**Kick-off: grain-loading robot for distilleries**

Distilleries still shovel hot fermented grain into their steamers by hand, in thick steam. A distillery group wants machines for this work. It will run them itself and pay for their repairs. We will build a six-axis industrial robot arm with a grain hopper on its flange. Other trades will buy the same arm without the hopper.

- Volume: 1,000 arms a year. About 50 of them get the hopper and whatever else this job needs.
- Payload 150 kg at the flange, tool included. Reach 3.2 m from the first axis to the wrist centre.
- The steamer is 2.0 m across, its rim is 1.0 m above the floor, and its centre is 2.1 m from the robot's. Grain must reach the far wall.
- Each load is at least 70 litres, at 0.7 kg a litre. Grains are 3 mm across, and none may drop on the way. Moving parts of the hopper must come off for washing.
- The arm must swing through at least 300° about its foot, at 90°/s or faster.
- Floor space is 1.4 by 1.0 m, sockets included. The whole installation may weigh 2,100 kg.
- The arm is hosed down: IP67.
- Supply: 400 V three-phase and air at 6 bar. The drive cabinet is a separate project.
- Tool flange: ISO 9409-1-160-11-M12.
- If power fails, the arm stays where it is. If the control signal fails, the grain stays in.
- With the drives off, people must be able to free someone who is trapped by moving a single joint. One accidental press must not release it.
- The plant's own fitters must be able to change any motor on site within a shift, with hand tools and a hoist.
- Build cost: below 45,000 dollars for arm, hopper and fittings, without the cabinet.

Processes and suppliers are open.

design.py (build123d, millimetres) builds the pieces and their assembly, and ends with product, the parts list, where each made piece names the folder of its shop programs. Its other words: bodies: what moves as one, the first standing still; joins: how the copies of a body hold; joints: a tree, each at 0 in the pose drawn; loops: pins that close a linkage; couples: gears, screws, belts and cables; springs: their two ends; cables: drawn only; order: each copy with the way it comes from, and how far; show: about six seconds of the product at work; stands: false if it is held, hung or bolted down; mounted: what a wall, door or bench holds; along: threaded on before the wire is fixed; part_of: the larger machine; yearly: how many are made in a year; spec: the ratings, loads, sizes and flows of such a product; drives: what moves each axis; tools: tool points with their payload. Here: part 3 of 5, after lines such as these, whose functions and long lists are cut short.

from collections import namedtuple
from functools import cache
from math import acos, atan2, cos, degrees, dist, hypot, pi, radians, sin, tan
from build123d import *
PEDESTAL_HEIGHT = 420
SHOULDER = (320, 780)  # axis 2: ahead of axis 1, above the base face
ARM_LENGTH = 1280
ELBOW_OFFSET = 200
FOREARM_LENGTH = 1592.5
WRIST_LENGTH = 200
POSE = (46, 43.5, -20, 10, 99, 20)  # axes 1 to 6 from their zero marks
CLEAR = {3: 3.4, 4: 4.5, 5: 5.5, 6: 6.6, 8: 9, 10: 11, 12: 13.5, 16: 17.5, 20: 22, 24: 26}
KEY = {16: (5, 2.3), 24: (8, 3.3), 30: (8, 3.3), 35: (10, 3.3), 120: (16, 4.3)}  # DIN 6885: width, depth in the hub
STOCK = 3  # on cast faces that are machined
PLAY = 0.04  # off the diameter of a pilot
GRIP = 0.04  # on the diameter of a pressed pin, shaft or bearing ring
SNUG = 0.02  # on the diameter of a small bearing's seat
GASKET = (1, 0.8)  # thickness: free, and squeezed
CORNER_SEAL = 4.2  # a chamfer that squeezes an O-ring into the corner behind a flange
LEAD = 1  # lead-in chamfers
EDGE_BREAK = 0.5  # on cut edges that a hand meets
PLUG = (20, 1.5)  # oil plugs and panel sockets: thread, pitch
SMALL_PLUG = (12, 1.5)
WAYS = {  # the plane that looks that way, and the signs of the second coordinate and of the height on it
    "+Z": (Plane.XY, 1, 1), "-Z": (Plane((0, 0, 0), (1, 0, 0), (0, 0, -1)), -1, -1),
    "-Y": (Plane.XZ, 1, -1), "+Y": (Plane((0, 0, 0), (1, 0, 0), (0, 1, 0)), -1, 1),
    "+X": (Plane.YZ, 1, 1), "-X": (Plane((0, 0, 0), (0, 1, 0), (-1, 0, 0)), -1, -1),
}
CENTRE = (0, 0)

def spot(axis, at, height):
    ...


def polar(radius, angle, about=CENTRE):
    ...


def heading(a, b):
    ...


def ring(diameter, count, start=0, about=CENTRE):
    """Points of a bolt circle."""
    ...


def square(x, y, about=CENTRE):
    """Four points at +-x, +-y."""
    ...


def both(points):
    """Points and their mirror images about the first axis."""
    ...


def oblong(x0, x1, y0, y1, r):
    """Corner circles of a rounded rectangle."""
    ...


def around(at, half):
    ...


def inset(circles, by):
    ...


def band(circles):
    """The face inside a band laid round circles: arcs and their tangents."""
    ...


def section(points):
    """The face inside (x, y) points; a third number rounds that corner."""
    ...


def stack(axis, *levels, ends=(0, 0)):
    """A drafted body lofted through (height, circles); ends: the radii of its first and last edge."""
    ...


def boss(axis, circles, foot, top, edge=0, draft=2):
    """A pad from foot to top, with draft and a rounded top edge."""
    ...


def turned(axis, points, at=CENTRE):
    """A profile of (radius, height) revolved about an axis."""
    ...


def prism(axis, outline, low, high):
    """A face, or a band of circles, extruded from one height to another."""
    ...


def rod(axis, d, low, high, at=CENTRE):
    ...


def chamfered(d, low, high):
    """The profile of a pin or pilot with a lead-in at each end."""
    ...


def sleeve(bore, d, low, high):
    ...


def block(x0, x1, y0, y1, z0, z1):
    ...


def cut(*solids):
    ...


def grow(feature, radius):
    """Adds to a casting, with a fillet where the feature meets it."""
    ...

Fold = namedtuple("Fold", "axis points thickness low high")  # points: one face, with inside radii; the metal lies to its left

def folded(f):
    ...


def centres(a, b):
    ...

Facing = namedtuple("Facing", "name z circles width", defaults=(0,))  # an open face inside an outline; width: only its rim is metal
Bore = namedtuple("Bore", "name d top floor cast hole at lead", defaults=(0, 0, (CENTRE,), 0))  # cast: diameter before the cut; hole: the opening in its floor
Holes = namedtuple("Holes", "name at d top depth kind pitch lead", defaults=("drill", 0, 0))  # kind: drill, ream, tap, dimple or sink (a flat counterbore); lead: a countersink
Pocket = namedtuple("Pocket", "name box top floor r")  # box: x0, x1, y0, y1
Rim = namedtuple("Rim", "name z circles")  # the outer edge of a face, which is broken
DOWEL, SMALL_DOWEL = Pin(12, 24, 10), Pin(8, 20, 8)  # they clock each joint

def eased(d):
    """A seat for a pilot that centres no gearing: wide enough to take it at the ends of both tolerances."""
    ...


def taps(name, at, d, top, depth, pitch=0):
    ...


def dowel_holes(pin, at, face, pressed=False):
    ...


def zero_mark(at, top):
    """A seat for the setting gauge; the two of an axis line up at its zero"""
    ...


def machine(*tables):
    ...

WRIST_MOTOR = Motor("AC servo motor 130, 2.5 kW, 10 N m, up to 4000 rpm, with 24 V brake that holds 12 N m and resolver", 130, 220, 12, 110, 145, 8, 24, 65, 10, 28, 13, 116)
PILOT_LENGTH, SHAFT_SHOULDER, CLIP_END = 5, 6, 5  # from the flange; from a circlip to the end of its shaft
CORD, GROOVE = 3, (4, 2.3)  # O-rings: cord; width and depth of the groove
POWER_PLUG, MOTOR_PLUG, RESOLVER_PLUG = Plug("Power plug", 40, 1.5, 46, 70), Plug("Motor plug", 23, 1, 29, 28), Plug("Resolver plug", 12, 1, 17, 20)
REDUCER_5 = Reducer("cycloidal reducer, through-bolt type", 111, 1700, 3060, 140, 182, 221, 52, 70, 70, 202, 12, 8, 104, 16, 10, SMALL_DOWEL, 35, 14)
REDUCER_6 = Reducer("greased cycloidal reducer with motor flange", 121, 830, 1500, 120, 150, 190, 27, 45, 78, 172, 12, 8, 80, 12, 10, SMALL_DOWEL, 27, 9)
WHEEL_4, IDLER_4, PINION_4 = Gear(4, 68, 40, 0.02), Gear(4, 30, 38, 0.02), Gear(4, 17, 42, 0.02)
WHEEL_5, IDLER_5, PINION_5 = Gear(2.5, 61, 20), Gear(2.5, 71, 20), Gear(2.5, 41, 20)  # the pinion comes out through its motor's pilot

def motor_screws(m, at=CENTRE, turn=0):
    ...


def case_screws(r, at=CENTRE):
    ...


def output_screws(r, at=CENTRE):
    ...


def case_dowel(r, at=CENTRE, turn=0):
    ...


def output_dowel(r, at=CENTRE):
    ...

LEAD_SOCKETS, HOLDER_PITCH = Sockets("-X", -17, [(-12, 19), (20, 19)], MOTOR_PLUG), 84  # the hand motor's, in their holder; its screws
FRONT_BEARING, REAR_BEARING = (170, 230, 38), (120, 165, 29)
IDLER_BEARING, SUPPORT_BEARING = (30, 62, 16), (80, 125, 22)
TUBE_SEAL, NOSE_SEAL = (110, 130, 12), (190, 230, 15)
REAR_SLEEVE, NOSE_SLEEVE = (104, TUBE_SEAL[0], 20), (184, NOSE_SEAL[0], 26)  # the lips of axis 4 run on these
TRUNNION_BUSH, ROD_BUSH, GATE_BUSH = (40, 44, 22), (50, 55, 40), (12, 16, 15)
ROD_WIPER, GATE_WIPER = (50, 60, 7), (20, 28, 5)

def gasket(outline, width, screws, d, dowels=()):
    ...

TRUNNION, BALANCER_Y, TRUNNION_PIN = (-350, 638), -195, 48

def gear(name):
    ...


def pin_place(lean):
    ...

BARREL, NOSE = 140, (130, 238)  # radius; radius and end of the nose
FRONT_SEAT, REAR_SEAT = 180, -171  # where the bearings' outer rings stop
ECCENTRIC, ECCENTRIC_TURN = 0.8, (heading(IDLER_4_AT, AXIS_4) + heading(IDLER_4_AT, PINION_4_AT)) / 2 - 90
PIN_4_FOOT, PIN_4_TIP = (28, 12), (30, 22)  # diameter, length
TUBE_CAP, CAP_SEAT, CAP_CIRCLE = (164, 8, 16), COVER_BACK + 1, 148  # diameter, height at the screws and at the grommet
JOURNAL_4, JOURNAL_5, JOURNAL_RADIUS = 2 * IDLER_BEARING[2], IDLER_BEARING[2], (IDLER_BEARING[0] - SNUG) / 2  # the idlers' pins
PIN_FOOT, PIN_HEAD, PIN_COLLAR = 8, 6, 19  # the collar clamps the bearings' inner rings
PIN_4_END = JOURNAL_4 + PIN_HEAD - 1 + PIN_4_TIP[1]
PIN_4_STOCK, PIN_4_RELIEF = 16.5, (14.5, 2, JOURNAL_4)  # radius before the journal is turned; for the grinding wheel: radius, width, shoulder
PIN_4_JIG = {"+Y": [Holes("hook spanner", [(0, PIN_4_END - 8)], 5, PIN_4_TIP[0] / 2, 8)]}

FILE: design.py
def idler_pin_4_profile():
    """As turned about its foot and tip, with stock for the journal between them."""
    foot, tip, low, collar, hole = (PIN_4_FOOT[0] - SNUG) / 2, (PIN_4_TIP[0] - SNUG) / 2, -PIN_4_FOOT[1], PIN_4_END - PIN_4_TIP[1], CLEAR[10] / 2
    return [(hole, low), (foot - 0.5, low), (foot, low + 1), (foot, 0.5), (PIN_4_STOCK, 0.5), (PIN_4_STOCK, JOURNAL_4), (PIN_COLLAR, JOURNAL_4), (PIN_COLLAR, collar), (tip, collar),
            (tip, PIN_4_END - LEAD), (tip - LEAD, PIN_4_END), (9, PIN_4_END), (9, JOURNAL_4 + 1), (hole, JOURNAL_4 + 1)]


def make_idler_pin_4():
    journal = (ECCENTRIC, 0)
    with BuildPart() as part:
        add(turned("Z", idler_pin_4_profile()))
        for r, low in ((JOURNAL_RADIUS, 0.5), (PIN_4_RELIEF[0], JOURNAL_4 - PIN_4_RELIEF[1])):
            cut(rod("Z", 2 * PIN_COLLAR, low, JOURNAL_4) - rod("Z", 2 * r, low, JOURNAL_4, journal))
        machine(PIN_4_JIG)
    return part.part


def idler_pin_5_profile():
    r, top, hole = JOURNAL_RADIUS, JOURNAL_5, CLEAR[10] / 2
    return [(hole, -PIN_FOOT), (r - 0.5, -PIN_FOOT), (r, 1 - PIN_FOOT), (r, top), (PIN_COLLAR, top), (PIN_COLLAR, top + PIN_HEAD - 0.5), (PIN_COLLAR - 0.5, top + PIN_HEAD), (9, top + PIN_HEAD), (9, top - 5), (hole, top - 5)]


def make_idler_pin_5():
    with BuildPart() as part:
        add(turned("Z", idler_pin_5_profile()))
    return part.part


# ---------------------------------------------------------------- forearm: x runs along axis 4 from above axis 3
TUBE_REAR, TUBE_FRONT, EXTENDER_FRONT = -314, 660, 1060
TUBE_RADIUS, COLLAR, COLLAR_WIDTH, SPIGOT = 97, 126, 28, (170, 6)
COLLAR_CIRCLE = 226
COLLAR_SCREWS, COLLAR_DOWEL = ring(COLLAR_CIRCLE, 12, 15), ring(COLLAR_CIRCLE, 1)
NUT = (115, 2, 150, 22)  # lock nut KM 23: thread, pitch, outside, width
WHEEL_4_FACE = REAR_SEAT - REAR_BEARING[2] - 6 - WHEEL_4.width
WHEEL_KEY = (WHEEL_4_FACE + 4, WHEEL_4_FACE + 44, 6)  # two of them, low for the thin wall: from, to, depth in the shaft
WINDOW, WINDOW_FACE = [(358, 0, 46), (452, 0, 46)], -101
WINDOW_SCREWS = [(322, 0), (405, 37), (488, 0), (405, -37)]
TUBE_PAD = [(535, 0, 17), (570, 0, 17)]  # level with the window's face
TUBE_SHOULDER = FRONT_SEAT + FRONT_BEARING[2]
REAR_SLEEVE_STOP, NOSE_SLEEVE_STOP = TUBE_REAR + REAR_SLEEVE[2], TUBE_SHOULDER + 2 + NOSE_SLEEVE[2]
TUBE_REAR_CUTS = [  # what the lathe leaves: runs of (radius, x)
    [(REAR_SLEEVE[0] / 2 - LEAD, TUBE_REAR), ((REAR_SLEEVE[0] + GRIP) / 2, TUBE_REAR + LEAD), ((REAR_SLEEVE[0] + GRIP) / 2, REAR_SLEEVE_STOP), (TUBE_SEAL[0] / 2, REAR_SLEEVE_STOP),
     (TUBE_SEAL[0] / 2, WHEEL_4_FACE - NUT[3] - 2), (NUT[0] / 2 - 1.5, WHEEL_4_FACE - NUT[3] - 2), (NUT[0] / 2, WHEEL_4_FACE - NUT[3] - 0.5),
     (NUT[0] / 2, WHEEL_4_FACE + 3), (REAR_BEARING[0] / 2 - 1, WHEEL_4_FACE + 3), ((REAR_BEARING[0] + GRIP) / 2, WHEEL_4_FACE + 4), ((REAR_BEARING[0] + GRIP) / 2, -150)],
    [((FRONT_BEARING[0] + GRIP) / 2, 150), ((FRONT_BEARING[0] + GRIP) / 2, TUBE_SHOULDER), (NOSE_SLEEVE[0] / 2 - 0.5, TUBE_SHOULDER), ((NOSE_SLEEVE[0] + GRIP) / 2, TUBE_SHOULDER + 2),
     ((NOSE_SLEEVE[0] + GRIP) / 2, NOSE_SLEEVE_STOP), (NOSE_SEAL[0] / 2, NOSE_SLEEVE_STOP), (101, NOSE_SLEEVE_STOP + 4)]]
COLLAR_BREAK = [(COLLAR + 1, TUBE_FRONT - COLLAR_WIDTH + 2.5), (COLLAR - 2.5, TUBE_FRONT - COLLAR_WIDTH - 1)]  # it runs out in the cast back of the tube's collar


def collar_cut(face, out):
    """The turned end of a collar with a spigot; out: the way that it looks."""
    d, length = SPIGOT
    return [(d / 2 - PLAY / 2 - LEAD, face + out * length), (d / 2 - PLAY / 2, face + out * (length - LEAD)), (d / 2 - PLAY / 2, face), (COLLAR - 1, face), (COLLAR, face - out), (COLLAR, face - out * (COLLAR_WIDTH + 6))]


def collar_cast(face, out):
    """The same end as cast, with its stock."""
    d, length = SPIGOT
    return [(COLLAR + 2, face - out * (COLLAR_WIDTH - 1)), (COLLAR + 2, face + out * 2), (d / 2 + STOCK, face + out * 2), (d / 2 + STOCK, face + out * (length + 2)), (0, face + out * (length + 2))]


def turned_off(run, end=0):
    """What a run of the lathe takes away; end: it also faces the end that looks that way."""
    x0, x1 = run[0][1], run[-1][1]
    start = [(0, x0 + 12 * end), (0, x0)] if end else []
    return turned("X", [*start, *run, (150, x1), (150, x0 + 12 * end)])


@cache
def tube_body():
    with BuildPart() as part:
        add(turned("X", [(0, TUBE_REAR - 2), (58, TUBE_REAR - 2), (58, -285), (63, -265), (63, -165), (58, -155, 8), (58, 118, 20), (88, 178), (88, TUBE_SHOULDER - 5), (98, TUBE_SHOULDER - 3), (98, 252), (TUBE_RADIUS, 262),
                         (TUBE_RADIUS, 596, 30), (110, TUBE_FRONT - COLLAR_WIDTH - 3), *collar_cast(TUBE_FRONT, 1)]))
        grow(boss("Y", inset(WINDOW, -4), -70, WINDOW_FACE - STOCK, 0, 6), 5)
        grow(boss("Y", TUBE_PAD, -85, WINDOW_FACE, 3, 8), 5)
    return part.part


@cache
def tube_core():
    with BuildPart() as part:
        add(turned("X", [(0, TUBE_REAR - 61), (45, TUBE_REAR - 60), (45, 122, 20), (73, 184), (73, 235), (87, 265, 20), (87, 610, 20), (74, 640), (74, TUBE_FRONT + 60), (0, TUBE_FRONT + 62)]))
        add(boss("Y", inset(WINDOW, 16), -40, WINDOW_FACE - 30))
    return part.part


KEY_SEATS = [Pocket("keyway", (*WHEEL_KEY[:2], -KEY[120][0] / 2, KEY[120][0] / 2), s * REAR_BEARING[0] / 2, s * (REAR_BEARING[0] / 2 - WHEEL_KEY[2]), KEY[120][0] / 2 - 0.01) for s in (-1, 1)]
TUBE_SIDES = {"-Y": [Facing("cover face", WINDOW_FACE, inset(WINDOW, -5)), taps("cover screws", WINDOW_SCREWS, 5, WINDOW_FACE, 9), KEY_SEATS[0]], "+Y": [KEY_SEATS[1]]}
TUBE_JIG = {"+X": [taps("extender screws", COLLAR_SCREWS, 12, TUBE_FRONT, 22), dowel_holes(SMALL_DOWEL, COLLAR_DOWEL, TUBE_FRONT, True)], "+Z": [zero_mark((NOSE[1] + 30, 0), TUBE_RADIUS)]}


def make_tube_shaft():
    with BuildPart() as part:
        add(tube_body())
        cut(tube_core())
        cut(turned_off(TUBE_REAR_CUTS[0], -1), turned_off(TUBE_REAR_CUTS[1]), turned_off(collar_cut(TUBE_FRONT, 1), 1), turned_off(COLLAR_BREAK))
        machine(TUBE_SIDES, TUBE_JIG)
    return part.part


def make_tube_cover():
    with BuildPart() as part:
        add(prism("Z", WINDOW, 0, 3))
        cut(*(rod("Z", CLEAR[5], 0, 3, p) for p in WINDOW_SCREWS))
    return part.part


def make_tube_gasket():
    return gasket(WINDOW, 16, WINDOW_SCREWS, 5)


def make_wheel_key():
    half = KEY[120][0] / 2 - 0.02
    with BuildPart() as part:
        add(prism("Z", [(WHEEL_KEY[0] + 8, 0, half), (WHEEL_KEY[1] - 8, 0, half)], 0, 10))
    return part.part


def make_lock_nut():
    with BuildPart() as part:
        add(turned("Z", [(NUT[0] / 2, 0), (NUT[2] / 2 - 6, 0), (NUT[2] / 2, 5), (NUT[2] / 2, NUT[3]), (NUT[0] / 2, NUT[3])]))
        cut(*(block(NUT[2] / 2 - 5, NUT[2], -6, 6, 0, NUT[3]).rotate(Axis.Z, 90 * k) for k in range(4)))
    return part.part


EXTENDER_RADIUS, EXTENDER_BORE = 100, 76
EXTENDER_REAR_CUT = [(COLLAR - 1, TUBE_FRONT), (COLLAR, TUBE_FRONT + 1), (COLLAR, TUBE_FRONT + COLLAR_WIDTH + 6)]
RECESS_RADIUS = eased(SPIGOT[0]) / 2
EXTENDER_RECESS = [(RECESS_RADIUS + LEAD, TUBE_FRONT), (RECESS_RADIUS, TUBE_FRONT + LEAD), (RECESS_RADIUS, TUBE_FRONT + SPIGOT[1] + 1), (EXTENDER_BORE - 0.5, TUBE_FRONT + SPIGOT[1] + 1)]
COLLAR_SEATS = (TUBE_FRONT + COLLAR_WIDTH - 3, EXTENDER_FRONT - COLLAR_WIDTH + 3)


@cache
def extender_body():
    return turned("X", [(0, TUBE_FRONT - 2), (COLLAR + 2, TUBE_FRONT - 2), (COLLAR + 2, TUBE_FRONT + COLLAR_WIDTH - 1), (EXTENDER_RADIUS, TUBE_FRONT + COLLAR_WIDTH + 3, 2),
                        (EXTENDER_RADIUS, EXTENDER_FRONT - COLLAR_WIDTH - 3, 2), *collar_cast(EXTENDER_FRONT, 1)])


@cache
def extender_core():
    a, b, r = TUBE_FRONT, EXTENDER_FRONT, EXTENDER_BORE
    return turned("X", [(0, a - 62), (r, a - 60), (r, a + 22), (EXTENDER_RADIUS - 9, a + 48, 20), (EXTENDER_RADIUS - 9, b - 48, 20), (r, b - 18), (r, b + 60), (0, b + 62)])


SEAT_GROOVE = (EXTENDER_RADIUS + 3, 6)  # turned behind each collar, for the screws' heads: radius, width

SEAT_BREAKS = [[(COLLAR + 1, x - s * (1 + EDGE_BREAK)), (COLLAR - EDGE_BREAK, x)] for x, s in zip(COLLAR_SEATS, (1, -1))]
LEDGE_BREAKS = [[(SEAT_GROOVE[0] + 1, x + s * 3.5), (SEAT_GROOVE[0] - 2, x + s * 6.5)] for x, s in zip(COLLAR_SEATS, (1, -1))]  # where the groove's floor runs out in the casting
EXTENDER_JIG = {"-X": [Holes("rear screws", COLLAR_SCREWS, CLEAR[12], TUBE_FRONT, COLLAR_WIDTH + 2), dowel_holes(SMALL_DOWEL, COLLAR_DOWEL, TUBE_FRONT)],
                "+X": [Holes("front screws", COLLAR_SCREWS, CLEAR[12], EXTENDER_FRONT, COLLAR_WIDTH + 2), dowel_holes(SMALL_DOWEL, COLLAR_DOWEL, EXTENDER_FRONT, True)]}


def make_arm_extender():
    with BuildPart() as part:
        add(extender_body())
        cut(extender_core())
        cut(turned_off(EXTENDER_REAR_CUT, -1), turned_off(collar_cut(EXTENDER_FRONT, 1), 1), turned("X", [(0, TUBE_FRONT), *EXTENDER_RECESS, (0, EXTENDER_RECESS[-1][1])]))
        cut(*(turned_off([*edge, (SEAT_GROOVE[0], x), (SEAT_GROOVE[0], x + s * SEAT_GROOVE[1])]) for edge, x, s in zip(SEAT_BREAKS, COLLAR_SEATS, (1, -1))))
        cut(*map(turned_off, LEDGE_BREAKS))
        machine(EXTENDER_JIG)
    return part.part


# ---------------------------------------------------------------- wrist: its origin is where axes 4, 5 and 6 meet
WRIST_FACE = EXTENDER_FRONT - FOREARM_LENGTH
GEAR_SIDE = [(0, 0, 142), (-130, 0, 138), (-365, 40, 62), (-365, -40, 62), (-130, 0, 138)]
GEAR_SIDE_TOP = [(0, 0, 76), (-130, 0, 70), (-378, 26, 30), (-378, -26, 30), (-130, 0, 70)]
CABLE_SIDE = [(0, 0, 116), (-365, 44, 62), (-365, -44, 62)]
CHEEK, GEAR_FLOOR, GEAR_FACE, GEAR_RIM, CABLE_FACE, CABLE_FLOOR, FORK_ROOT = 100, -140, -150, 28, 140, 128, -211
HUB_5 = -76  # output face of reducer 5
SEAT_5, MOTOR_5_SEAT, GEARS_5 = HUB_5 - REDUCER_5.front, -116, -156
IDLER_5_AT = (-centres(WHEEL_5, IDLER_5), 0)
MOTOR_5 = (IDLER_5_AT[0] - centres(IDLER_5, PINION_5), 0)
MOTOR_5_WELL = oblong(*around(MOTOR_5, 84), 25)
IDLER_5_SEAT = GEARS_5 - 2
GEAR_SCREWS = both([*(polar(128, a) for a in (0, 22, 44, 55, 66, 90)), (-51, 126), (-103, 125), (-193, 115), (-258, 105), (-318, 95), (-368, 88), (-413, 35)])
CABLE_SCREWS = both([*(polar(107, a) for a in (0, 40, 80)), (-60, 105), (-130, 103), (-200, 101), (-270, 99), (-340, 97), (-406, 77), (-418, 0)])
SUPPORT_SEAT = CABLE_FLOOR - SUPPORT_BEARING[2]
WRIST_FILLER = ((62, -124), 140)
OIL_WAY = (WRIST_FILLER[0][0], 94)  # the filler's drilling meets a bore from the gear chamber here, at the edge of the reducer's seat
HOLDER_AT, HOLDER_FLOOR = (-125, 0), CHEEK + 12  # the hand motor's sockets lie under the cable cover, where a hand reaches them
HOLDER_SCREWS = [(HOLDER_AT[0], s * HOLDER_PITCH / 2) for s in (-1, 1)]
WRIST_VENTS = ring(124, 8, 22.5)  # blanked; the lowest lets condensate out at a service
WRIST_CLAMP = ((-455, 0), 100, 117)  # the cables' clamp in the neck: place, its seat, its screw's seat


def idler_5_boss():
    return boss("Y", [(*IDLER_5_AT, 23)], -CHEEK - 10, IDLER_5_SEAT - STOCK)


@cache
def wrist_body():
    with BuildPart() as part:
        add(turned("X", [(0, WRIST_FACE - STOCK), (COLLAR + 4, WRIST_FACE - STOCK), (COLLAR + 4, WRIST_FACE + 36, 6), (119, WRIST_FACE + 52, 20), (123, -400, 40), (112, -330), (0, -330)]))
        grow(stack("Y", (-CHEEK - 20, oblong(-420, FORK_ROOT, -98, 98, 34)), (-50, oblong(-430, FORK_ROOT, -116, 116, 34)), (50, oblong(-430, FORK_ROOT, -116, 116, 34)), (CHEEK + 20, oblong(-420, FORK_ROOT, -98, 98, 34))), 12)
        add(stack("Y", (GEAR_FACE - STOCK, GEAR_SIDE), (-CHEEK, inset(GEAR_SIDE, 2)), ends=(0, 10)))
        add(stack("Y", (CABLE_FACE + STOCK, CABLE_SIDE), (CHEEK, inset(CABLE_SIDE, 2)), ends=(0, 10)))
        grow([boss("Z", [(*WRIST_FILLER[0], 17)], 105, WRIST_FILLER[1], 3, 6), idler_5_boss()], 5)
    return part.part


@cache
def wrist_cores():
    with BuildPart() as inside:
        add(turned("X", [(0, WRIST_FACE - 20), (EXTENDER_BORE, WRIST_FACE - 20), (EXTENDER_BORE, WRIST_FACE + 36), (106, WRIST_FACE + 66, 15), (108, -425, 15), (88, -380), (0, -380)]))
        add(stack("Y", (MOTOR_5_SEAT + STOCK, MOTOR_5_WELL), (-48, oblong(-410, -221, -104, 104, 25)), (48, oblong(-410, -221, -104, 104, 25)), (CHEEK + 16, MOTOR_5_WELL),
                  (CABLE_FACE + 20, MOTOR_5_WELL)))
        add(prism("Y", inset(CABLE_SIDE, 19), CABLE_FLOOR, CABLE_FACE + 22))
        add(prism("Y", oblong(-235, -82, -70, 70, 20), HOLDER_FLOOR, CABLE_FACE))
        add(prism("Y", inset(GEAR_SIDE, GEAR_RIM), GEAR_FLOOR, GEAR_FACE - 20))
        add(stack("Y", (GEAR_FLOOR - 1, oblong(-206, -124, -92, 92, 20)), (-CHEEK - 13, inset(oblong(-206, -124, -92, 92, 20), 1)), ends=(0, 4)))
        cut(idler_5_boss(), boss("Y", [(*WRIST_CLAMP[0], 16)], 112, WRIST_CLAMP[1], 2, 10))
        add([rod("Y", WRIST_MOTOR.pilot - 2 * STOCK, -100, -145, MOTOR_5), rod("Y", REDUCER_5.pilot - 2 * STOCK, -90, -145), rod("Y", REDUCER_5.flange - 2, SEAT_5 - STOCK, -145), rod("Y", 114, 90, 135)])
    return [inside.part]


WRIST_TOOLING = {"-Y": [Holes("motor screws", motor_screws(WRIST_MOTOR, MOTOR_5), 6.75, GEAR_FLOOR, 30), Holes("cover screws", [polar(128, a) for a in (-90, -66, -44, -22, 0, 22, 90)], 6.75, GEAR_FACE - STOCK, 56)],
                 "+X": [Holes("core vents", WRIST_VENTS, 6.75, FORK_ROOT, 14)]}
WRIST_SIDES = {
    "-Y": [Bore("idler seat", 52, IDLER_5_SEAT - STOCK, IDLER_5_SEAT, at=[IDLER_5_AT]), Facing("cover face", GEAR_FACE, inset(GEAR_SIDE, -1), 30),
           Bore("reducer 5 seat", REDUCER_5.flange + 3, GEAR_FLOOR, SEAT_5, REDUCER_5.flange - 2, REDUCER_5.pilot - 2 * STOCK), Bore("reducer 5 pilot", REDUCER_5.pilot, SEAT_5, 1 - CHEEK, REDUCER_5.pilot - 2 * STOCK, REDUCER_5.pilot, lead=CORNER_SEAL),
           Bore("idler pin bore", IDLER_BEARING[0], IDLER_5_SEAT, IDLER_5_SEAT + PIN_FOOT + 1, at=[IDLER_5_AT]), Bore("oil way", 14, GEAR_FACE, WRIST_FILLER[0][1] + 5, at=[OIL_WAY]),
           taps("cover screws", GEAR_SCREWS, 8, GEAR_FACE, 18), taps("reducer 5 screws", case_screws(REDUCER_5), 8, SEAT_5, 16), taps("idler screw", [IDLER_5_AT], 10, IDLER_5_SEAT + PIN_FOOT + 1, 20)],
    "+Y": [Facing("cable cover face", CABLE_FACE, inset(CABLE_SIDE, -1), 26), Bore("support bearing seat", SUPPORT_BEARING[1] - GRIP, CABLE_FLOOR, SUPPORT_SEAT, 114, 114, lead=LEAD),
           Pocket("motor 5 seat", around(MOTOR_5, WRIST_MOTOR.side / 2 + 2), MOTOR_5_SEAT + STOCK, MOTOR_5_SEAT, 10),
           Bore("motor 5 pilot", WRIST_MOTOR.pilot, MOTOR_5_SEAT, GEAR_FLOOR - 1, WRIST_MOTOR.pilot - 2 * STOCK, WRIST_MOTOR.pilot, [MOTOR_5], LEAD),
           Holes("clamp screw seat", [WRIST_CLAMP[0]], 15, WRIST_CLAMP[2] + 6, 6, "sink"), Holes("clamp screw", [WRIST_CLAMP[0]], CLEAR[8], WRIST_CLAMP[2], 20),
           taps("cable cover screws", CABLE_SCREWS, 6, CABLE_FACE, 13), taps("motor 5 screws", motor_screws(WRIST_MOTOR, MOTOR_5), 8, MOTOR_5_SEAT, MOTOR_5_SEAT - GEAR_FLOOR + 3)],
    "-X": [Facing("joint face", WRIST_FACE, [(0, 0, COLLAR + 5)], 58), Bore("pilot", eased(SPIGOT[0]), WRIST_FACE, WRIST_FACE + SPIGOT[1] + 1, 2 * EXTENDER_BORE, 2 * EXTENDER_BORE, lead=LEAD),
           taps("extender screws", COLLAR_SCREWS, 12, WRIST_FACE, 24), Rim("edge of the collar", WRIST_FACE, [(*CENTRE, COLLAR + 4)])],
}
WRIST_JIG = {"+Z": [Holes("oil way", [WRIST_FILLER[0]], 8, WRIST_FILLER[1], WRIST_FILLER[1] - OIL_WAY[1]), taps("oil filler", [WRIST_FILLER[0]], SMALL_PLUG[0], WRIST_FILLER[1], 16, SMALL_PLUG[1]), zero_mark((0, CHEEK + 18), 115)],
             "+X": [taps("core vents", WRIST_VENTS, 8, FORK_ROOT, 14)], "-X": [dowel_holes(SMALL_DOWEL, COLLAR_DOWEL, WRIST_FACE)],
             "+Y": [taps("holder screws", HOLDER_SCREWS, 5, HOLDER_FLOOR, HOLDER_FLOOR - CHEEK + 2)], "-Y": [dowel_holes(SMALL_DOWEL, case_dowel(REDUCER_5), SEAT_5, True)]}


def make_wrist_housing():
    with BuildPart() as part:
        add(wrist_body())
        cut(*wrist_cores())
        machine(WRIST_TOOLING, WRIST_SIDES, WRIST_JIG)
    return part.part


WRIST_COVER_TOP, WRIST_COVER_SEAT = -202, -160
COVER_PLUGS = [((-215, 34), WRIST_COVER_TOP + 3), ((-70, -98), -181)]  # oil level and drain: place, seat
DRAIN_BOSS_5 = -167  # the top of the drain's boss in the hollow
COVER_TAPS = [*both([(-102, 40)]), *both([(-278, 20)]), (-142, 15), (-165, -16)]  # for hose brackets


@cache
def wrist_cover_blank():
    with BuildPart() as part:
        add(stack("Y", (GEAR_FACE + STOCK, GEAR_SIDE), (-166, inset(GEAR_SIDE, 1)), (WRIST_COVER_TOP, GEAR_SIDE_TOP), ends=(0, 12)))
        cut(stack("Y", (GEAR_FACE + STOCK, inset(GEAR_SIDE, GEAR_RIM)), (-172, inset(GEAR_SIDE, GEAR_RIM + 3)), (-186, inset(GEAR_SIDE, 52)))
            - boss("Y", [(*COVER_PLUGS[1][0], 15)], -190, DRAIN_BOSS_5, 2, 5))
        cut(stack("Y", (WRIST_COVER_TOP - 1, [(0, 0, 68)]), (WRIST_COVER_TOP + 8, [(0, 0, 63)]), ends=(0, 3)))
        cut(*(stack("Y", (WRIST_COVER_TOP - 1, [(x, 0, r + 1.5)]), (WRIST_COVER_TOP + 2, [(x, 0, r)])) for x, r in ((-150, 46), (-282, 34))))
    return part.part


WRIST_COVER_SIDES = {"+Y": [Facing("joint face", GEAR_FACE, inset(GEAR_SIDE, -1), 30), Holes("screws", GEAR_SCREWS, CLEAR[8], GEAR_FACE, GEAR_FACE - WRIST_COVER_SEAT + 2)],
                     "-Y": [Holes("screw seats", GEAR_SCREWS, 18, WRIST_COVER_TOP, WRIST_COVER_SEAT - WRIST_COVER_TOP, "sink"),
                            *(f for at, seat in COVER_PLUGS for f in (Holes("plug seat", [at], 22, WRIST_COVER_TOP, seat - WRIST_COVER_TOP, "sink"), taps("oil plug", [at], SMALL_PLUG[0], seat, 17, SMALL_PLUG[1]))),
                            taps("bracket holes", COVER_TAPS, 6, WRIST_COVER_TOP, 10)]}


def make_wrist_cover():
    with BuildPart() as part:
        add(wrist_cover_blank())
        machine(WRIST_COVER_SIDES)
    return part.part


def make_wrist_gasket():
    return gasket(GEAR_SIDE, GEAR_RIM, GEAR_SCREWS, 8)


CABLE_COVER_TOP, CABLE_COVER_SEAT = 186, 150
COVER_CLAMPS = [(-340, -42), (-130, -42)]  # they carry the tool lines along the wrist, on blind bosses


@cache
def cable_cover_blank():
    with BuildPart() as part:
        add(stack("Y", (CABLE_FACE - STOCK, CABLE_SIDE), (160, inset(CABLE_SIDE, 1)), (CABLE_COVER_TOP, inset(CABLE_SIDE, 24)), ends=(0, 12)))
        cut(stack("Y", (CABLE_FACE - STOCK, inset(CABLE_SIDE, 18)), (165, inset(CABLE_SIDE, 19)), (CABLE_COVER_TOP - 6, inset(CABLE_SIDE, 30)), ends=(0, 5)))
        add([boss("Y", [(*p, 10)], CABLE_COVER_TOP - 3, CABLE_COVER_TOP - 22, 2, 4) for p in COVER_CLAMPS])
    return part.part


CABLE_COVER_SIDES = {"-Y": [Facing("joint face", CABLE_FACE, inset(CABLE_SIDE, -1), 22), Holes("screws", CABLE_SCREWS, CLEAR[6], CABLE_FACE, CABLE_COVER_SEAT - CABLE_FACE + 2)],
                     "+Y": [Holes("screw seats", CABLE_SCREWS, 12, CABLE_COVER_TOP, CABLE_COVER_TOP - CABLE_COVER_SEAT, "sink"), taps("hose clamps", COVER_CLAMPS, 8, CABLE_COVER_TOP, 15)]}


def make_cable_cover():
    with BuildPart() as part:
        add(cable_cover_blank())
        machine(CABLE_COVER_SIDES)
    return part.part


def make_cable_gasket():
    return gasket(CABLE_SIDE, 18, CABLE_SCREWS, 6)


def make_pinion_5():
    return gear("Pinion 5")


def make_idler_5():
    return gear("Idler 5")


def make_wheel_5():
    return gear("Wheel 5")


# ---------------------------------------------------------------- tilt housing: x runs along axis 6
HUB_6 = 170  # output face of reducer 6
SEAT_6 = HUB_6 - REDUCER_6.back
TILT_BOSS, JOURNAL_SEAT = 97, 94
JOURNAL_BORE, JOURNAL_HEAD = 44, (94, 6)
JOURNAL_SCREWS = ring(62, 6)


@cache
def tilt_body():
    with BuildPart() as part:
        add(stack("X", (95, oblong(-70, 84, -68, 68, 26)), (-106, oblong(-66, 82, -65, 65, 24)), ends=(0, 16)))
        add(stack("Y", (0, [(0, 0, 74.5)]), (HUB_5 - 2 * STOCK, [(0, 0, 74)])))
        grow(boss("Y", [(0, 0, 50)], 70, TILT_BOSS, 2), 8)
        add(turned("X", [(0, 40), (66, 40), (96, 92, 15), (96, SEAT_6 + STOCK), (0, SEAT_6 + STOCK)]))
    return part.part


@cache
def tilt_cores():
    with BuildPart() as part:
        add(prism("X", oblong(-53, 53, -54, 54, 14), -95, 95))
        add(prism("X", oblong(0, 71, -20, 20, 8), -95, 95))
        add(rod("X", REDUCER_6.pilot - 2 * STOCK, 88, 150))
        add(rod("Y", JOURNAL_BORE, 50, 120))
    return [part.part]


TILT_SIDES = {
    "+X": [Facing("reducer 6 face", SEAT_6, [(0, 0, 97)], 26), Bore("reducer 6 pilot", REDUCER_6.pilot, SEAT_6, SEAT_6 - 20, REDUCER_6.pilot - 2 * STOCK, REDUCER_6.pilot, lead=LEAD),
           taps("reducer 6 screws", case_screws(REDUCER_6), 8, SEAT_6, 16)],
    "-Y": [Bore("boss face", REDUCER_5.output + 22, -92, HUB_5 - STOCK), Bore("reducer 5 seat", REDUCER_5.output, HUB_5 - STOCK, HUB_5, lead=0.5), taps("reducer 5 screws", output_screws(REDUCER_5), 10, HUB_5, 15.5)],
    "+Y": [Bore("journal seat", eased(SUPPORT_BEARING[0]), TILT_BOSS, JOURNAL_SEAT, 0, JOURNAL_BORE, lead=0.5), taps("journal screws", JOURNAL_SCREWS, 6, JOURNAL_SEAT, 13)],
}
TILT_JIG = {"+X": [dowel_holes(SMALL_DOWEL, case_dowel(REDUCER_6), SEAT_6, True)], "-Y": [dowel_holes(SMALL_DOWEL, output_dowel(REDUCER_5), HUB_5)], "+Z": [zero_mark((0, 45), 67), zero_mark((SEAT_6 - 13, 0), 96)]}


def make_tilt_housing():
    with BuildPart() as part:
        add(tilt_body())
        cut(*tilt_cores())
        machine(TILT_SIDES, TILT_JIG)
    return part.part


JOURNAL_LENGTH = CABLE_FLOOR - JOURNAL_SEAT
JOURNAL_JIG = {"+Z": [Holes("screws", JOURNAL_SCREWS, CLEAR[6], JOURNAL_LENGTH + JOURNAL_HEAD[1], JOURNAL_LENGTH + JOURNAL_HEAD[1] + 1)]}


def journal_profile():
    a, r, head, top = JOURNAL_BORE / 2, SUPPORT_BEARING[0] / 2 - 0.01, JOURNAL_HEAD[0] / 2, JOURNAL_LENGTH + JOURNAL_HEAD[1]
    seat, start = (SUPPORT_BEARING[0] + SNUG) / 2, JOURNAL_LENGTH - SUPPORT_BEARING[2]
    return [(a + 1, 0), (r - 0.5, 0), (r, 1), (r, start - 1), (seat, start), (seat, JOURNAL_LENGTH), (head, JOURNAL_LENGTH), (head, top - 0.5), (head - 0.5, top), (a + 3, top), (a, top - 3), (a, 1)]


def make_support_journal():
    with BuildPart() as part:
        add(turned("Z", journal_profile()))
        machine(JOURNAL_JIG)
    return part.part


# ---------------------------------------------------------------- tool flange, ISO 9409-1-160-11-M12; z points back from its face
FLANGE = (200, 35, 100, 17)  # diameter, height, pilot, depth of the pilot
FLANGE_HUB = WRIST_LENGTH - HUB_6
FLANGE_HOLES = ring(160, 12)


def flange_profile():
    d, height, pilot, deep = FLANGE
    r, hub = d / 2, REDUCER_6.output / 2
    return [(pilot / 2 + LEAD, 0), (r - 1, 0), (r, 1), (r, 20), (r - 7, 24), (r - 7, height - 1), (r - 8, height), (hub + LEAD, height), (hub, height - LEAD), (hub, FLANGE_HUB), (20, FLANGE_HUB), (20, deep), (pilot / 2, deep), (pilot / 2, LEAD)]


FLANGE_JIG = {"-Z": [taps("tool screws", FLANGE_HOLES[1:], 12, 0, 22), dowel_holes(DOWEL, FLANGE_HOLES[:1], 0, True), Holes("reducer screws", output_screws(REDUCER_6), CLEAR[10], FLANGE[3], 14),
                     Holes("reducer dowel", output_dowel(REDUCER_6), SMALL_DOWEL.d, FLANGE[3], 14, "ream")], "+X": [zero_mark((0, 10), FLANGE[0] / 2)]}


def make_tool_flange():
    with BuildPart() as part:
        add(turned("Z", flange_profile()))
        machine(FLANGE_JIG)
    return part.part


# ---------------------------------------------------------------- hopper: z points up to the flange face, x toward the gate
ADAPTER = (196, 14, 120, 60, 60)  # flange, its thickness, hub, height, bore
ADAPTER_SCREWS, HUB_SCREWS = FLANGE_HOLES[1::2], ring(92, 6)
TOOL_BOX, FLOOR_OVERHANG = (-213, 73, -123, 123), 22
TOOL_PLATE, POST, POST_LENGTH, LEG_SIZE, LEG_LENGTH = 12, 30, 278, 25, 42
BOX_TOP = -ADAPTER[3]
BOX_FLOOR = BOX_TOP - TOOL_PLATE - POST_LENGTH
LEG_FOOT = BOX_FLOOR - TOOL_PLATE - LEG_LENGTH
LID_TOP = LEG_FOOT - TOOL_PLATE
BOX_MIDDLE = ((TOOL_BOX[0] + TOOL_BOX[1]) / 2, 0)
POSTS = square((TOOL_BOX[1] - TOOL_BOX[0] - POST) / 2, TOOL_BOX[3] - POST / 2, BOX_MIDDLE)
LEGS = square(102, POSTS[0][1], BOX_MIDDLE)
FOOT_SCREWS = both([(BOX_MIDDLE[0] + x, 148) for x in (-110, 0, 110)])  # beside the box, where a driver reaches them from above
WELD_BOSS = (20, 24)  # blind, so that no thread lies in the grain: diameter, length
POST_HOLES, POST_CORNER = (30, POST_LENGTH - 30), 4
GLANDS = [(-160, -30), (-160, 30)]
BOX_CLAMP = (25, 95)  # it takes the pull of the tool lines off their glands
SHEET, GATE_THICKNESS, LID_THICKNESS, HOPPER_HALF = 2, 3, 4, 278
RIM = LID_TOP - LID_THICKNESS
HOPPER = [(-240, RIM), (-240, -680, 58), (65, -800, 4), (252, -800)]
FLOOR_SLOPE, FLOOR_LEVEL = heading(HOPPER[1], HOPPER[2]), HOPPER[2][1] + SHEET
FLOOR_KNEE = (HOPPER[2][0] - SHEET * tan(radians(FLOOR_SLOPE / 2)), FLOOR_LEVEL)
# The cheeks lap inside the gables, and stand on the floor.
CHEEK_FACE, CHEEK_LAP, CHEEK_EDGE = HOPPER_HALF - SHEET, polar(-16, FLOOR_SLOPE, FLOOR_KNEE), [(335, -712, 4), (335, -690), (70, RIM)]
CHEEK_OUTLINE = [(CHEEK_LAP[0], RIM), CHEEK_LAP, (*FLOOR_KNEE, HOPPER[2][2]), (255, FLOOR_KNEE[1]), (255, -718, 8), *CHEEK_EDGE]
EDGE_STRIP = [(HOPPER[2][0] + 1, RIM), (HOPPER[2][0] + 1, -458), (322, -713), *CHEEK_EDGE]
# For cleaning, two screws free the gate, and its open lever slides off the fork's pin.
HINGE, HINGE_TUBE, HINGE_BORE, HINGE_ROD = (76, -450), 20, 15, GATE_BUSH[0] - 0.3
LEVER, STROKE, LEVER_THICKNESS, LEVER_DROP = 150, 100, 10, 26
CYLINDER, FORK_PIN = (HINGE[0] - LEVER, 0), HINGE[1] - LEVER_DROP
CYLINDER_SCREWS, CYLINDER_NOSE = square(28.25, 28.25, CYLINDER), 45  # ISO 15552, bore 63
WIPER_SEAT = (40, 30, 34)  # welded into the lid, with its wiper flush below; the rod crosses open air above it: diameter, height, spigot
GATE_SLOPE, GATE_GAP = -46, 1  # no gap round the shut gate is wider, and grains are 3 across
GATE_HALF, GATE_START = CHEEK_FACE - GATE_GAP, polar(HINGE_TUBE / 2, GATE_SLOPE + 90, polar(-2, GATE_SLOPE, HINGE))
GATE_KNEE, GATE_TIP = (*polar(332, GATE_SLOPE, GATE_START), 4), (250, FLOOR_LEVEL + 2)
WING = [(240, GATE_TIP[1]), GATE_TIP, GATE_KNEE, polar(-26, GATE_SLOPE, GATE_KNEE), (240, -700)]  # it covers the notch in the cheek
HOPPER_FOLD = Fold("Y", HOPPER, SHEET, -HOPPER_HALF, HOPPER_HALF)
GATE_FOLD = Fold("Y", [GATE_START, GATE_KNEE, GATE_TIP], GATE_THICKNESS, -GATE_HALF, GATE_HALF)
LID_FRONT, LID_BACK, LID_BEND, LID_NOTCH = HINGE[0] - 1, HOPPER[0][0] - 2 * LID_THICKNESS, 4, 2 * SHEET + 0.5  # the front flange hangs between the cheeks, down to the hinge
LID_FOLD = Fold("Y", [(LID_FRONT, HINGE[1] + HINGE_TUBE / 2 + GATE_GAP), (LID_FRONT, LID_TOP, LID_BEND), (LID_BACK, LID_TOP, LID_BEND), (LID_BACK, LID_TOP - 26)],
                LID_THICKNESS, -HOPPER_HALF - SHEET, HOPPER_HALF + SHEET)
SHROUD = 1.5
BACK_FACE, FRONT_FACE = TOOL_BOX[0] - SHROUD, TOOL_BOX[1] + SHROUD
SHROUD_FOLD = Fold("Z", [(BACK_FACE, TOOL_BOX[2] + POST), (BACK_FACE, TOOL_BOX[2] - SHROUD, 4), (FRONT_FACE, TOOL_BOX[2] - SHROUD, 4), (FRONT_FACE, TOOL_BOX[2] + POST)], SHROUD, BOX_FLOOR + 1, BOX_TOP)
PANEL_HOLES = [(y, BOX_FLOOR + z) for y in (POSTS[0][1], -POSTS[0][1]) for z in POST_HOLES]
SIDE_HOLES = [(x, BOX_FLOOR + z) for x, _ in POSTS[:2] for z in POST_HOLES]
BACK_PLATE, END_PANEL = 6, oblong(TOOL_BOX[2] + 6, TOOL_BOX[3] - 6, BOX_FLOOR + 1, BOX_TOP, 3)
VALVE, SENSOR, VALVE_HEIGHT = (0, -200), (-35, -110), 24
VALVE_SCREWS, SENSOR_SCREWS = [(VALVE[0] + s * 30, VALVE[1]) for s in (-1, 1)], [(SENSOR[0], SENSOR[1] + s * 24) for s in (-1, 1)]
SENSOR_PLATE, SENSOR_PLATE_SCREWS = (-88, 42, BOX_FLOOR + 1, BOX_TOP - 8, 10), [(y, z) for y in (5, -50) for z in (-175, BOX_FLOOR + 18)]  # y, z, thickness
SENSOR_FACE = BACK_FACE - BACK_PLATE - SENSOR_PLATE[4]


def adapter_profile():
    d, thick, hub, height, bore = ADAPTER
    pilot = (FLANGE[2] - PLAY) / 2
    return [(bore / 2, -height), (hub / 2 - 1, -height), (hub / 2, 1 - height), (hub / 2, -thick - 3), (hub / 2 + 3, -thick), (d / 2, -thick), (d / 2, -1), (d / 2 - 1, 0), (pilot, 0), (pilot, 5), (pilot - LEAD, 6), (bore / 2, 6)]


ADAPTER_JIG = {"+Z": [Holes("flange screws", ADAPTER_SCREWS, CLEAR[12], 0, ADAPTER[1] + 1), Holes("dowel", FLANGE_HOLES[:1], DOWEL.d, 0, ADAPTER[1] + 1, "ream")], "-Z": [taps("box screws", HUB_SCREWS, 10, BOX_TOP, 21)]}


def make_adapter():
    with BuildPart() as part:
        add(turned("Z", adapter_profile()))
        machine(ADAPTER_JIG)
    return part.part


BOX_TOP_JIG = {"+Z": [Holes("adapter screws", HUB_SCREWS, CLEAR[10], TOOL_PLATE, TOOL_PLATE + 1), Holes("post screws", POSTS, CLEAR[8], TOOL_PLATE, TOOL_PLATE + 1),
                      taps("glands", GLANDS, PLUG[0], TOOL_PLATE, TOOL_PLATE + 4, PLUG[1]), taps("hose clamp", [BOX_CLAMP], 8, TOOL_PLATE, TOOL_PLATE + 3)]}
BOX_FLOOR_JIG = {"+Z": [Holes("cylinder screws", CYLINDER_SCREWS, CLEAR[8], TOOL_PLATE, TOOL_PLATE + 1), Holes("post and leg screws", POSTS + LEGS, CLEAR[8], TOOL_PLATE, TOOL_PLATE + 1),
                        Holes("cylinder nose", [CYLINDER], CYLINDER_NOSE, TOOL_PLATE, TOOL_PLATE + 1)]}


def box_plate(overhang=0):
    return prism("Z", oblong(TOOL_BOX[0] - overhang, *TOOL_BOX[1:], 4), 0, TOOL_PLATE)


def make_box_top():
    with BuildPart() as part:
        add(box_plate())
        machine(BOX_TOP_JIG)
    return part.part


def make_box_floor():
    with BuildPart() as part:
        add(box_plate(FLOOR_OVERHANG))
        machine(BOX_FLOOR_JIG)
    return part.part


POST_JIG = {"+Z": [taps("top", [CENTRE], 8, POST_LENGTH, 21)], "-Z": [taps("foot", [CENTRE], 8, 0, 21)],
            **{way: [taps("panels", [(0, z) for z in POST_HOLES], 5, POST / 2, 10)] for way in ("+X", "+Y")}}
LEG_JIG = {"+Z": [Holes("screw", [CENTRE], CLEAR[8], LEG_LENGTH, LEG_LENGTH + 1)]}
FOOT_JIG = {"+Z": [Holes("hopper screws", FOOT_SCREWS[:3], CLEAR[8], TOOL_PLATE, TOOL_PLATE + 1), taps("leg screws", LEGS[:2], 8, TOOL_PLATE, TOOL_PLATE + 3)]}
WELD_BOSS_JIG = {"+Z": [taps("screw", [CENTRE], 8, WELD_BOSS[1], 17)]}


@cache
def make_box_post():
    with BuildPart() as part:
        add(prism("Z", oblong(*around(CENTRE, POST / 2), POST_CORNER), 0, POST_LENGTH))
        machine(POST_JIG)
    return part.part


@cache
def make_hopper_leg():
    with BuildPart() as part:
        add(prism("Z", oblong(*around(CENTRE, LEG_SIZE / 2), 1), 0, LEG_LENGTH))
        machine(LEG_JIG)
    return part.part


def hopper_foot_blank():
    return prism("Z", [(*p, 13) for p in (LEGS[1], LEGS[0], FOOT_SCREWS[2], FOOT_SCREWS[0])], 0, TOOL_PLATE)


@cache
def make_hopper_foot():
    with BuildPart() as part:
        add(hopper_foot_blank())
        machine(FOOT_JIG)
    return part.part


@cache
def make_weld_boss():
    with BuildPart() as part:
        add(rod("Z", WELD_BOSS[0], 0, WELD_BOSS[1]))
        machine(WELD_BOSS_JIG)
    return part.part


@cache
def make_box_side():
    with BuildPart() as part:
        add(folded(SHROUD_FOLD))
        cut(*(rod("X", CLEAR[5], BACK_FACE, FRONT_FACE, p) for p in PANEL_HOLES))
        cut(*(rod("Y", CLEAR[5], TOOL_BOX[2] - 3, TOOL_BOX[3] + 3, p) for p in SIDE_HOLES))
    return part.part


BACK_PLATE_JIG = {"+Z": [Holes("post screws", PANEL_HOLES, CLEAR[5], BACK_PLATE, BACK_PLATE + 1), Holes("sensor lead", [SENSOR], 12, BACK_PLATE, BACK_PLATE + 1),
                         taps("valve", VALVE_SCREWS, 4, BACK_PLATE, BACK_PLATE + 2), taps("sensor plate", SENSOR_PLATE_SCREWS, 5, BACK_PLATE, BACK_PLATE + 2)]}
SENSOR_PLATE_JIG = {"+Z": [Holes("screws", SENSOR_PLATE_SCREWS, CLEAR[5], SENSOR_PLATE[4], SENSOR_PLATE[4] + 1), Holes("sensor lead", [SENSOR], 12, SENSOR_PLATE[4], SENSOR_PLATE[4] + 1),
                           taps("sensor", SENSOR_SCREWS, 4, SENSOR_PLATE[4], SENSOR_PLATE[4] + 2),
                           Holes("room for the tips of the valve's screws", VALVE_SCREWS, CLEAR[5], SENSOR_PLATE[4], 2, "dimple")]}


def back_plate_blank():
    return prism("Z", END_PANEL, 0, BACK_PLATE)


def make_box_front():
    with BuildPart() as part:
        add(prism("Z", END_PANEL, 0, SHROUD))
        cut(*(rod("Z", CLEAR[5], 0, SHROUD, p) for p in PANEL_HOLES))
    return part.part


def make_back_plate():
    with BuildPart() as part:
        add(back_plate_blank())
        machine(BACK_PLATE_JIG)
    return part.part


def sensor_plate_blank():
    return prism("Z", oblong(*SENSOR_PLATE[:4], 3), 0, SENSOR_PLATE[4])


def make_sensor_plate():
    with BuildPart() as part:
        add(sensor_plate_blank())
        machine(SENSOR_PLATE_JIG)
    return part.part


def make_hopper_shell():
    with BuildPart() as part:
        add(folded(HOPPER_FOLD))
    return part.part


def make_hopper_lid():
    with BuildPart() as part:
        add(folded(LID_FOLD))
        cut(*(block(LID_FRONT - LID_THICKNESS - LID_BEND, LID_FRONT, y, y + LID_NOTCH, HINGE[1], LID_TOP) for y in (LID_FOLD.low, LID_FOLD.high - LID_NOTCH)))
        cut(*(rod("Z", CLEAR[8], RIM, LID_TOP, p) for p in FOOT_SCREWS), rod("Z", WIPER_SEAT[2], RIM, LID_TOP, CYLINDER))
    return part.part


def wiper_seat_profile():
    """z = 0 lies on the lid."""
    (d, height, spigot), (shaft, seat, deep), low = WIPER_SEAT, GATE_WIPER, -LID_THICKNESS
    r, bore = spigot / 2 - 0.15, shaft / 2 + 1
    return [(seat / 2 + 0.5, low), (r, low), (r, 0), (d / 2, 0), (d / 2, height - 2), (d / 2 - 2, height), (bore + LEAD, height), (bore, height - LEAD), (bore, low + deep), (seat / 2, low + deep), (seat / 2, low + 0.5)]


def make_wiper_seat():
    with BuildPart() as part:
        add(turned("Z", wiper_seat_profile()))
    return part.part


@cache
def make_gable():
    with BuildPart() as part:
        add(prism("Z", section([HOPPER[0], (*HOPPER[1][:2], HOPPER[1][2] + SHEET), HOPPER[2][:2], (HOPPER[2][0], RIM)]), 0, SHEET))
    return part.part


def side_sheet(outline):
    with BuildPart() as part:
        add(prism("Z", section(outline), 0, SHEET))
        cut(rod("Z", CLEAR[6], 0, SHEET, HINGE))
    return part.part


@cache
def make_cheek():
    return side_sheet(CHEEK_OUTLINE)


@cache
def make_edge_strip():
    return side_sheet(EDGE_STRIP)


@cache
def make_rim_strip():
    with BuildPart() as part:
        add(prism("Z", oblong(HOPPER[0][0], HOPPER[2][0], RIM - 22, RIM, 2), 0, SHEET))
    return part.part


@cache
def make_gate_wing():
    with BuildPart() as part:
        add(prism("Z", section(WING), 0, SHEET))
    return part.part


def make_gate():
    with BuildPart() as part:
        add(folded(GATE_FOLD))
    return part.part


HINGE_TUBE_HALF, HINGE_ROD_HALF = CHEEK_FACE - 1.5, CHEEK_FACE
HINGE_ROD_JIG = {way: [taps("end", [CENTRE], 6, s * HINGE_ROD_HALF, 16)] for way, s in (("+Z", 1), ("-Z", -1))}
HINGE_TUBE_JIG = {way: [Holes("bush seat", [CENTRE], GATE_BUSH[1], s * HINGE_TUBE_HALF, GATE_BUSH[2] + 3, "ream")] for way, s in (("+Z", 1), ("-Z", -1))}


def make_hinge_tube():
    with BuildPart() as part:
        add(sleeve(HINGE_BORE, HINGE_TUBE, -HINGE_TUBE_HALF, HINGE_TUBE_HALF))
        machine(HINGE_TUBE_JIG)
    return part.part


def make_hinge_rod():
    with BuildPart() as part:
        add(rod("Z", HINGE_ROD, -HINGE_ROD_HALF, HINGE_ROD_HALF))
        machine(HINGE_ROD_JIG)
    return part.part


def make_gate_lever():
    far, top, low = LEVER + 65, 16 - LEVER_DROP, -16 - LEVER_DROP
    with BuildPart() as part:
        add(prism("Z", section([(-far, top, 6), (-far, low, 6), (-60, low, 40), (0, -22), (0, 0), (-6, 0), (-6, 10), (-24, 10, 20), (-90, top, 40)]), 0, LEVER_THICKNESS))
        cut(rod("Z", HINGE_TUBE, 0, LEVER_THICKNESS))
        cut(prism("Z", [(-far - 20, -LEVER_DROP, 5.15), (1 - LEVER, -LEVER_DROP, 5.15)], 0, LEVER_THICKNESS))  # the fork's pin runs here
    return part.part


CYLINDER_THREADS = {"-Z": [taps("flange", square(28.25, 28.25), 8, 0, 16)]}
CLEVIS_PIN = FORK_PIN - BOX_FLOOR  # from the cylinder's face
CYLINDER_LENGTH = 121 + STROKE
ROD_FORK, ROD_THREAD = 48, (12, 1.25, 16)  # from its pin to the rod's shoulder; diameter, pitch, length
ROD_FORK_THREAD = {"+Z": [taps("rod", [CENTRE], ROD_THREAD[0], ROD_FORK, 20, ROD_THREAD[1])]}


def make_cylinder_barrel():
    with BuildPart() as part:
        add(prism("Z", oblong(*around(CENTRE, 37.5), 7), 0, CYLINDER_LENGTH))
        add(rod("Z", CYLINDER_NOSE - 0.2, -20, 0))
        cut(rod("Z", 63.1, 36, CYLINDER_LENGTH - 36), rod("Z", GATE_WIPER[0] + 0.1, -20, 40))
        machine(CYLINDER_THREADS)
    return part.part


def make_cylinder_rod():
    shoulder = CLEVIS_PIN + ROD_FORK
    with BuildPart() as part:
        add(rod("Z", 63, 36.1 + STROKE, CYLINDER_LENGTH - 36.1))
        add(turned("Z", chamfered(GATE_WIPER[0], shoulder, 40 + STROKE)))
        add(rod("Z", ROD_THREAD[0], shoulder - ROD_THREAD[2], shoulder))
    return part.part


def make_rod_fork():
    with BuildPart() as part:
        add(prism("Z", oblong(*around(CENTRE, 12), 2), -14, ROD_FORK))
        cut(block(-20, 20, -6, 6, -20, 30), rod("Y", 10, -20, 20))
        machine(ROD_FORK_THREAD)
    return part.part


def make_valve():
    with BuildPart() as part:
        add(block(-42, 42, -18, 18, 0, VALVE_HEIGHT))
        add(block(42, 78, -14, 14, 1, 23))  # coil
        cut(*(rod("Z", CLEAR[4], 0, VALVE_HEIGHT, (s * 30, 0)) for s in (-1, 1)))
    return part.part


def make_pressure_switch():
    with BuildPart() as part:
        add(prism("Z", oblong(-20, 20, -31, 31, 3), 0, 3))
        add(prism("Z", oblong(-17, 17, -17, 17, 3), 3, 30))
        add(rod("X", 8, 16, 25, (0, 16)))  # the hand vent's button
        cut(*(rod("Z", CLEAR[4], 0, 3, (0, s * 24)) for s in (-1, 1)))
    return part.part


STEAMER = ((2080, -150), 940, 1000, 1000)  # place, radius at the foot and at the rim, height


def make_steamer():
    """The vessel that the robot fills, with a water seal in its double rim."""
    _, foot, rim, height = STEAMER
    seal = height - 90
    with BuildPart() as part:
        add(turned("Z", [(0, 0), (foot + 14, 0), (foot + 14, 45), (foot, 50), (rim - 6, seal), (rim, seal), (rim, height), (rim - 5, height), (rim - 5, seal + 5), (rim - 65, seal + 5), (rim - 65, height + 10),
                         (rim - 70, height + 10), (rim - 70, seal), (rim - 11, seal - 5), (foot - 5, 55), (0, 55)]))
        bail = [(45, 935, 14), (-45, 935, 14), (0, 775, 22)]
        for k in range(4):  # bails under their brackets, and latches
            add([b.rotate(Axis.Z, 90 * k - 88) for b in (block(rim - 5, rim + 22, -60, 60, 930, 960), prism("X", (band(bail) - band(inset(bail, 12))).face(), rim + 4, rim + 16), block(foot, foot + 45, -25, 25, 130, 330))])
    return part.part


# ---------------------------------------------------------------- the links as they stand
FLOOR = Rot(0, 0, -POSE[0])
BASE = FLOOR * Pos(0, 0, PEDESTAL_HEIGHT)
FRAME = Pos(0, 0, PEDESTAL_HEIGHT)

ARM = FRAME * Pos(SHOULDER[0], 0, SHOULDER[1]) * Rot(0, POSE[1], 0)
HOUSING = ARM * Pos(0, 0, ARM_LENGTH) * Rot(0, POSE[2], 0)
TUBE = HOUSING * Pos(0, 0, ELBOW_OFFSET) * Rot(POSE[3], 0, 0)
WRIST = TUBE * Pos(FOREARM_LENGTH, 0, 0)
TILT = WRIST * Rot(0, POSE[4], 0)
TOOL = TILT * Pos(WRIST_LENGTH, 0, 0) * Rot(POSE[5], 0, 0) * Rot(0, -90, 0)
BALANCER = FRAME * Pos(TRUNNION[0], BALANCER_Y, TRUNNION[1]) * Rot(0, -heading(TRUNNION, pin_place(POSE[1])), 0)

BOARD_LID, GEAR_LID, WRIST_LID, CABLE_LID = FRAME * Pos(0, GASKET[1], 0), HOUSING * Pos(-GASKET[1], 0, 0), WRIST * Pos(0, -GASKET[1], 0), WRIST * Pos(0, GASKET[1], 0)  # covers on their gaskets
CAP_FACE = CAP_SEAT - 2 * GASKET[1]

PLACES, BODIES, JOINS, SCREWS = {}, {"base": []}, [], {}
A2 = "Stainless screw"  # on the tool, where the arm has the same size in class 12.9


def point(frame, *p):
    return list((frame * Pos(*p)).position)


def toward(frame, way):
    return list((frame * Pos(WAYS[way][0].z_dir if isinstance(way, str) else Vector(way).normalized())).position - frame.position)


def on(frame, way, height=0, at=CENTRE, turn=0):
    """A place on a link, with z looking that way."""
    plane, sense, _ = WAYS[way]
    return frame * Pos(spot(way, at, height)) * plane.location * Rot(0, 0, sense * turn)


def put(name, body, *places, come=None, travel=120, join=None, **words):
    """Adds copies to a body; gives their step of assembly. They come along their own z, or from come: (link, way)."""
    first = len(PLACES.setdefault(name, []))
    PLACES[name] += places
    names = [f"{name}-{first + k + 1}" for k in range(len(places))]
    BODIES.setdefault(body, []).extend(names)
    JOINS.extend([n, *join] for n in names if join)
    return {"put": names, **({} if {"path", "in_place"} & set(words) else {"from": toward(*(come or (places[0], "+Z"))), "travel": travel}), **words}


def unit(*steps):
    return {**steps[0], "put": [n for s in steps for n in s["put"]]}


def group(name, link, way, travel, *steps):
    return [{"group": name, "steps": listed(steps)}, {"put": ["@" + name], "from": toward(link, way), "travel": travel}]


def listed(steps):
    return [s for step in steps for s in (step if isinstance(step, list) else [step])]


def screws(d, length, body, link, way, height, points, sunk=0, kind="Screw"):
    """Class 12.9 in the arm, A2-70 on the tool; all are set with thread locker, which also seals them."""
    SCREWS[f"{kind} M{d}x{length}"] = (d, length)
    return put(f"{kind} M{d}x{length}", body, *(on(link, way, height, p) for p in points), travel=length + sunk + 5)


def edged(name, body, link, way, height, points, lift, aside, out=lambda p: p):
    """Copies that come in from the side, under something else, and then go down by lift."""
    path = lambda p: [[lift * v for v in toward(link, way)], [aside * v for v in toward(link, spot(way, out(p), 0))]]
    return [put(name, body, on(link, way, height, p), path=path(p)) for p in points]


def edged_screws(d, length, body, link, way, height, points, aside, clear=12, kind="Screw", **words):
    SCREWS[f"{kind} M{d}x{length}"] = (d, length)
    return edged(f"{kind} M{d}x{length}", body, link, way, height, points, length + clear, aside, **words)


def moves(link, *steps):
    """A way out of a link, by straight moves in its own coordinates."""
    return [list(Vector(point(link, *step)) - link.position) for step in steps]


def motor(size, m, number, body, place):
    """A motor's five parts; it comes shaft first."""
    return unit(*(put(f"{size} motor {part}", f"rotor {number}" if part == "rotor" else body, place, come=(place, "-Z")) for part in ("housing", "stator", "rotor", "brake", "resolver")))


PLUGS = {}


def motor_plugs(s, number, body, place):
    PLUGS[number] = [(on(place, s.way, s.top, p), plug) for p, plug in zip(s.at, (s.power, RESOLVER_PLUG))]
    return [put(plug.name, body, socket, travel=30) for socket, plug in PLUGS[number]]


def pinion(number, m, place, shaft):
    """It is shrunk on a motor's shaft up to the shoulder, and a circlip follows."""
    end = place * Pos(0, 0, m.reach - CLIP_END)
    return [put(f"Pinion {number}", f"rotor {number}", end * Rot(180, 0, 0), come=(place, "+Z"), travel=m.reach, join=(shaft, "press")),
            put(f"Circlip {m.shaft}", f"rotor {number}", end, travel=20, join=(shaft, "snap"))]


def dowels(pin, body, link, way, face, points, host, about=CENTRE):
    """about: the pilot or round dowel that centres the joint; a dowel that stands elsewhere is a diamond one."""
    name = "Dowel" if points == [about] else "Diamond dowel" if pin is DOWEL else "Small diamond dowel"
    return put(name, body, *(on(link, way, face - WAYS[way][2] * (pin.length - pin.proud), p, heading(about, p)) for p in points), travel=20, join=(f"{host}-1", "press"))


def sheets(name, body, outer, host, come=None):
    """A sheet at each side of the hopper, welded to the host on that side; outer: the y of its outer face."""
    return [put(name, body, on(TOOL, "-Y", s * outer + SHEET * (s < 0)), come=(TOOL, come or (0, s, 0)), travel=320 if come else 20, join=(host.format(n), "weld")) for n, s in ((1, -1), (2, 1))]


def o_ring(name, body, place, come):
    return put(name, body, place * Pos(0, 0, CORD / 2 - GROOVE[1]), come=come, travel=60)


def corner_ring(name, body, flange):
    return put(name, body, flange * Pos(0, 0, CORD / 2 - 0.25), travel=260)
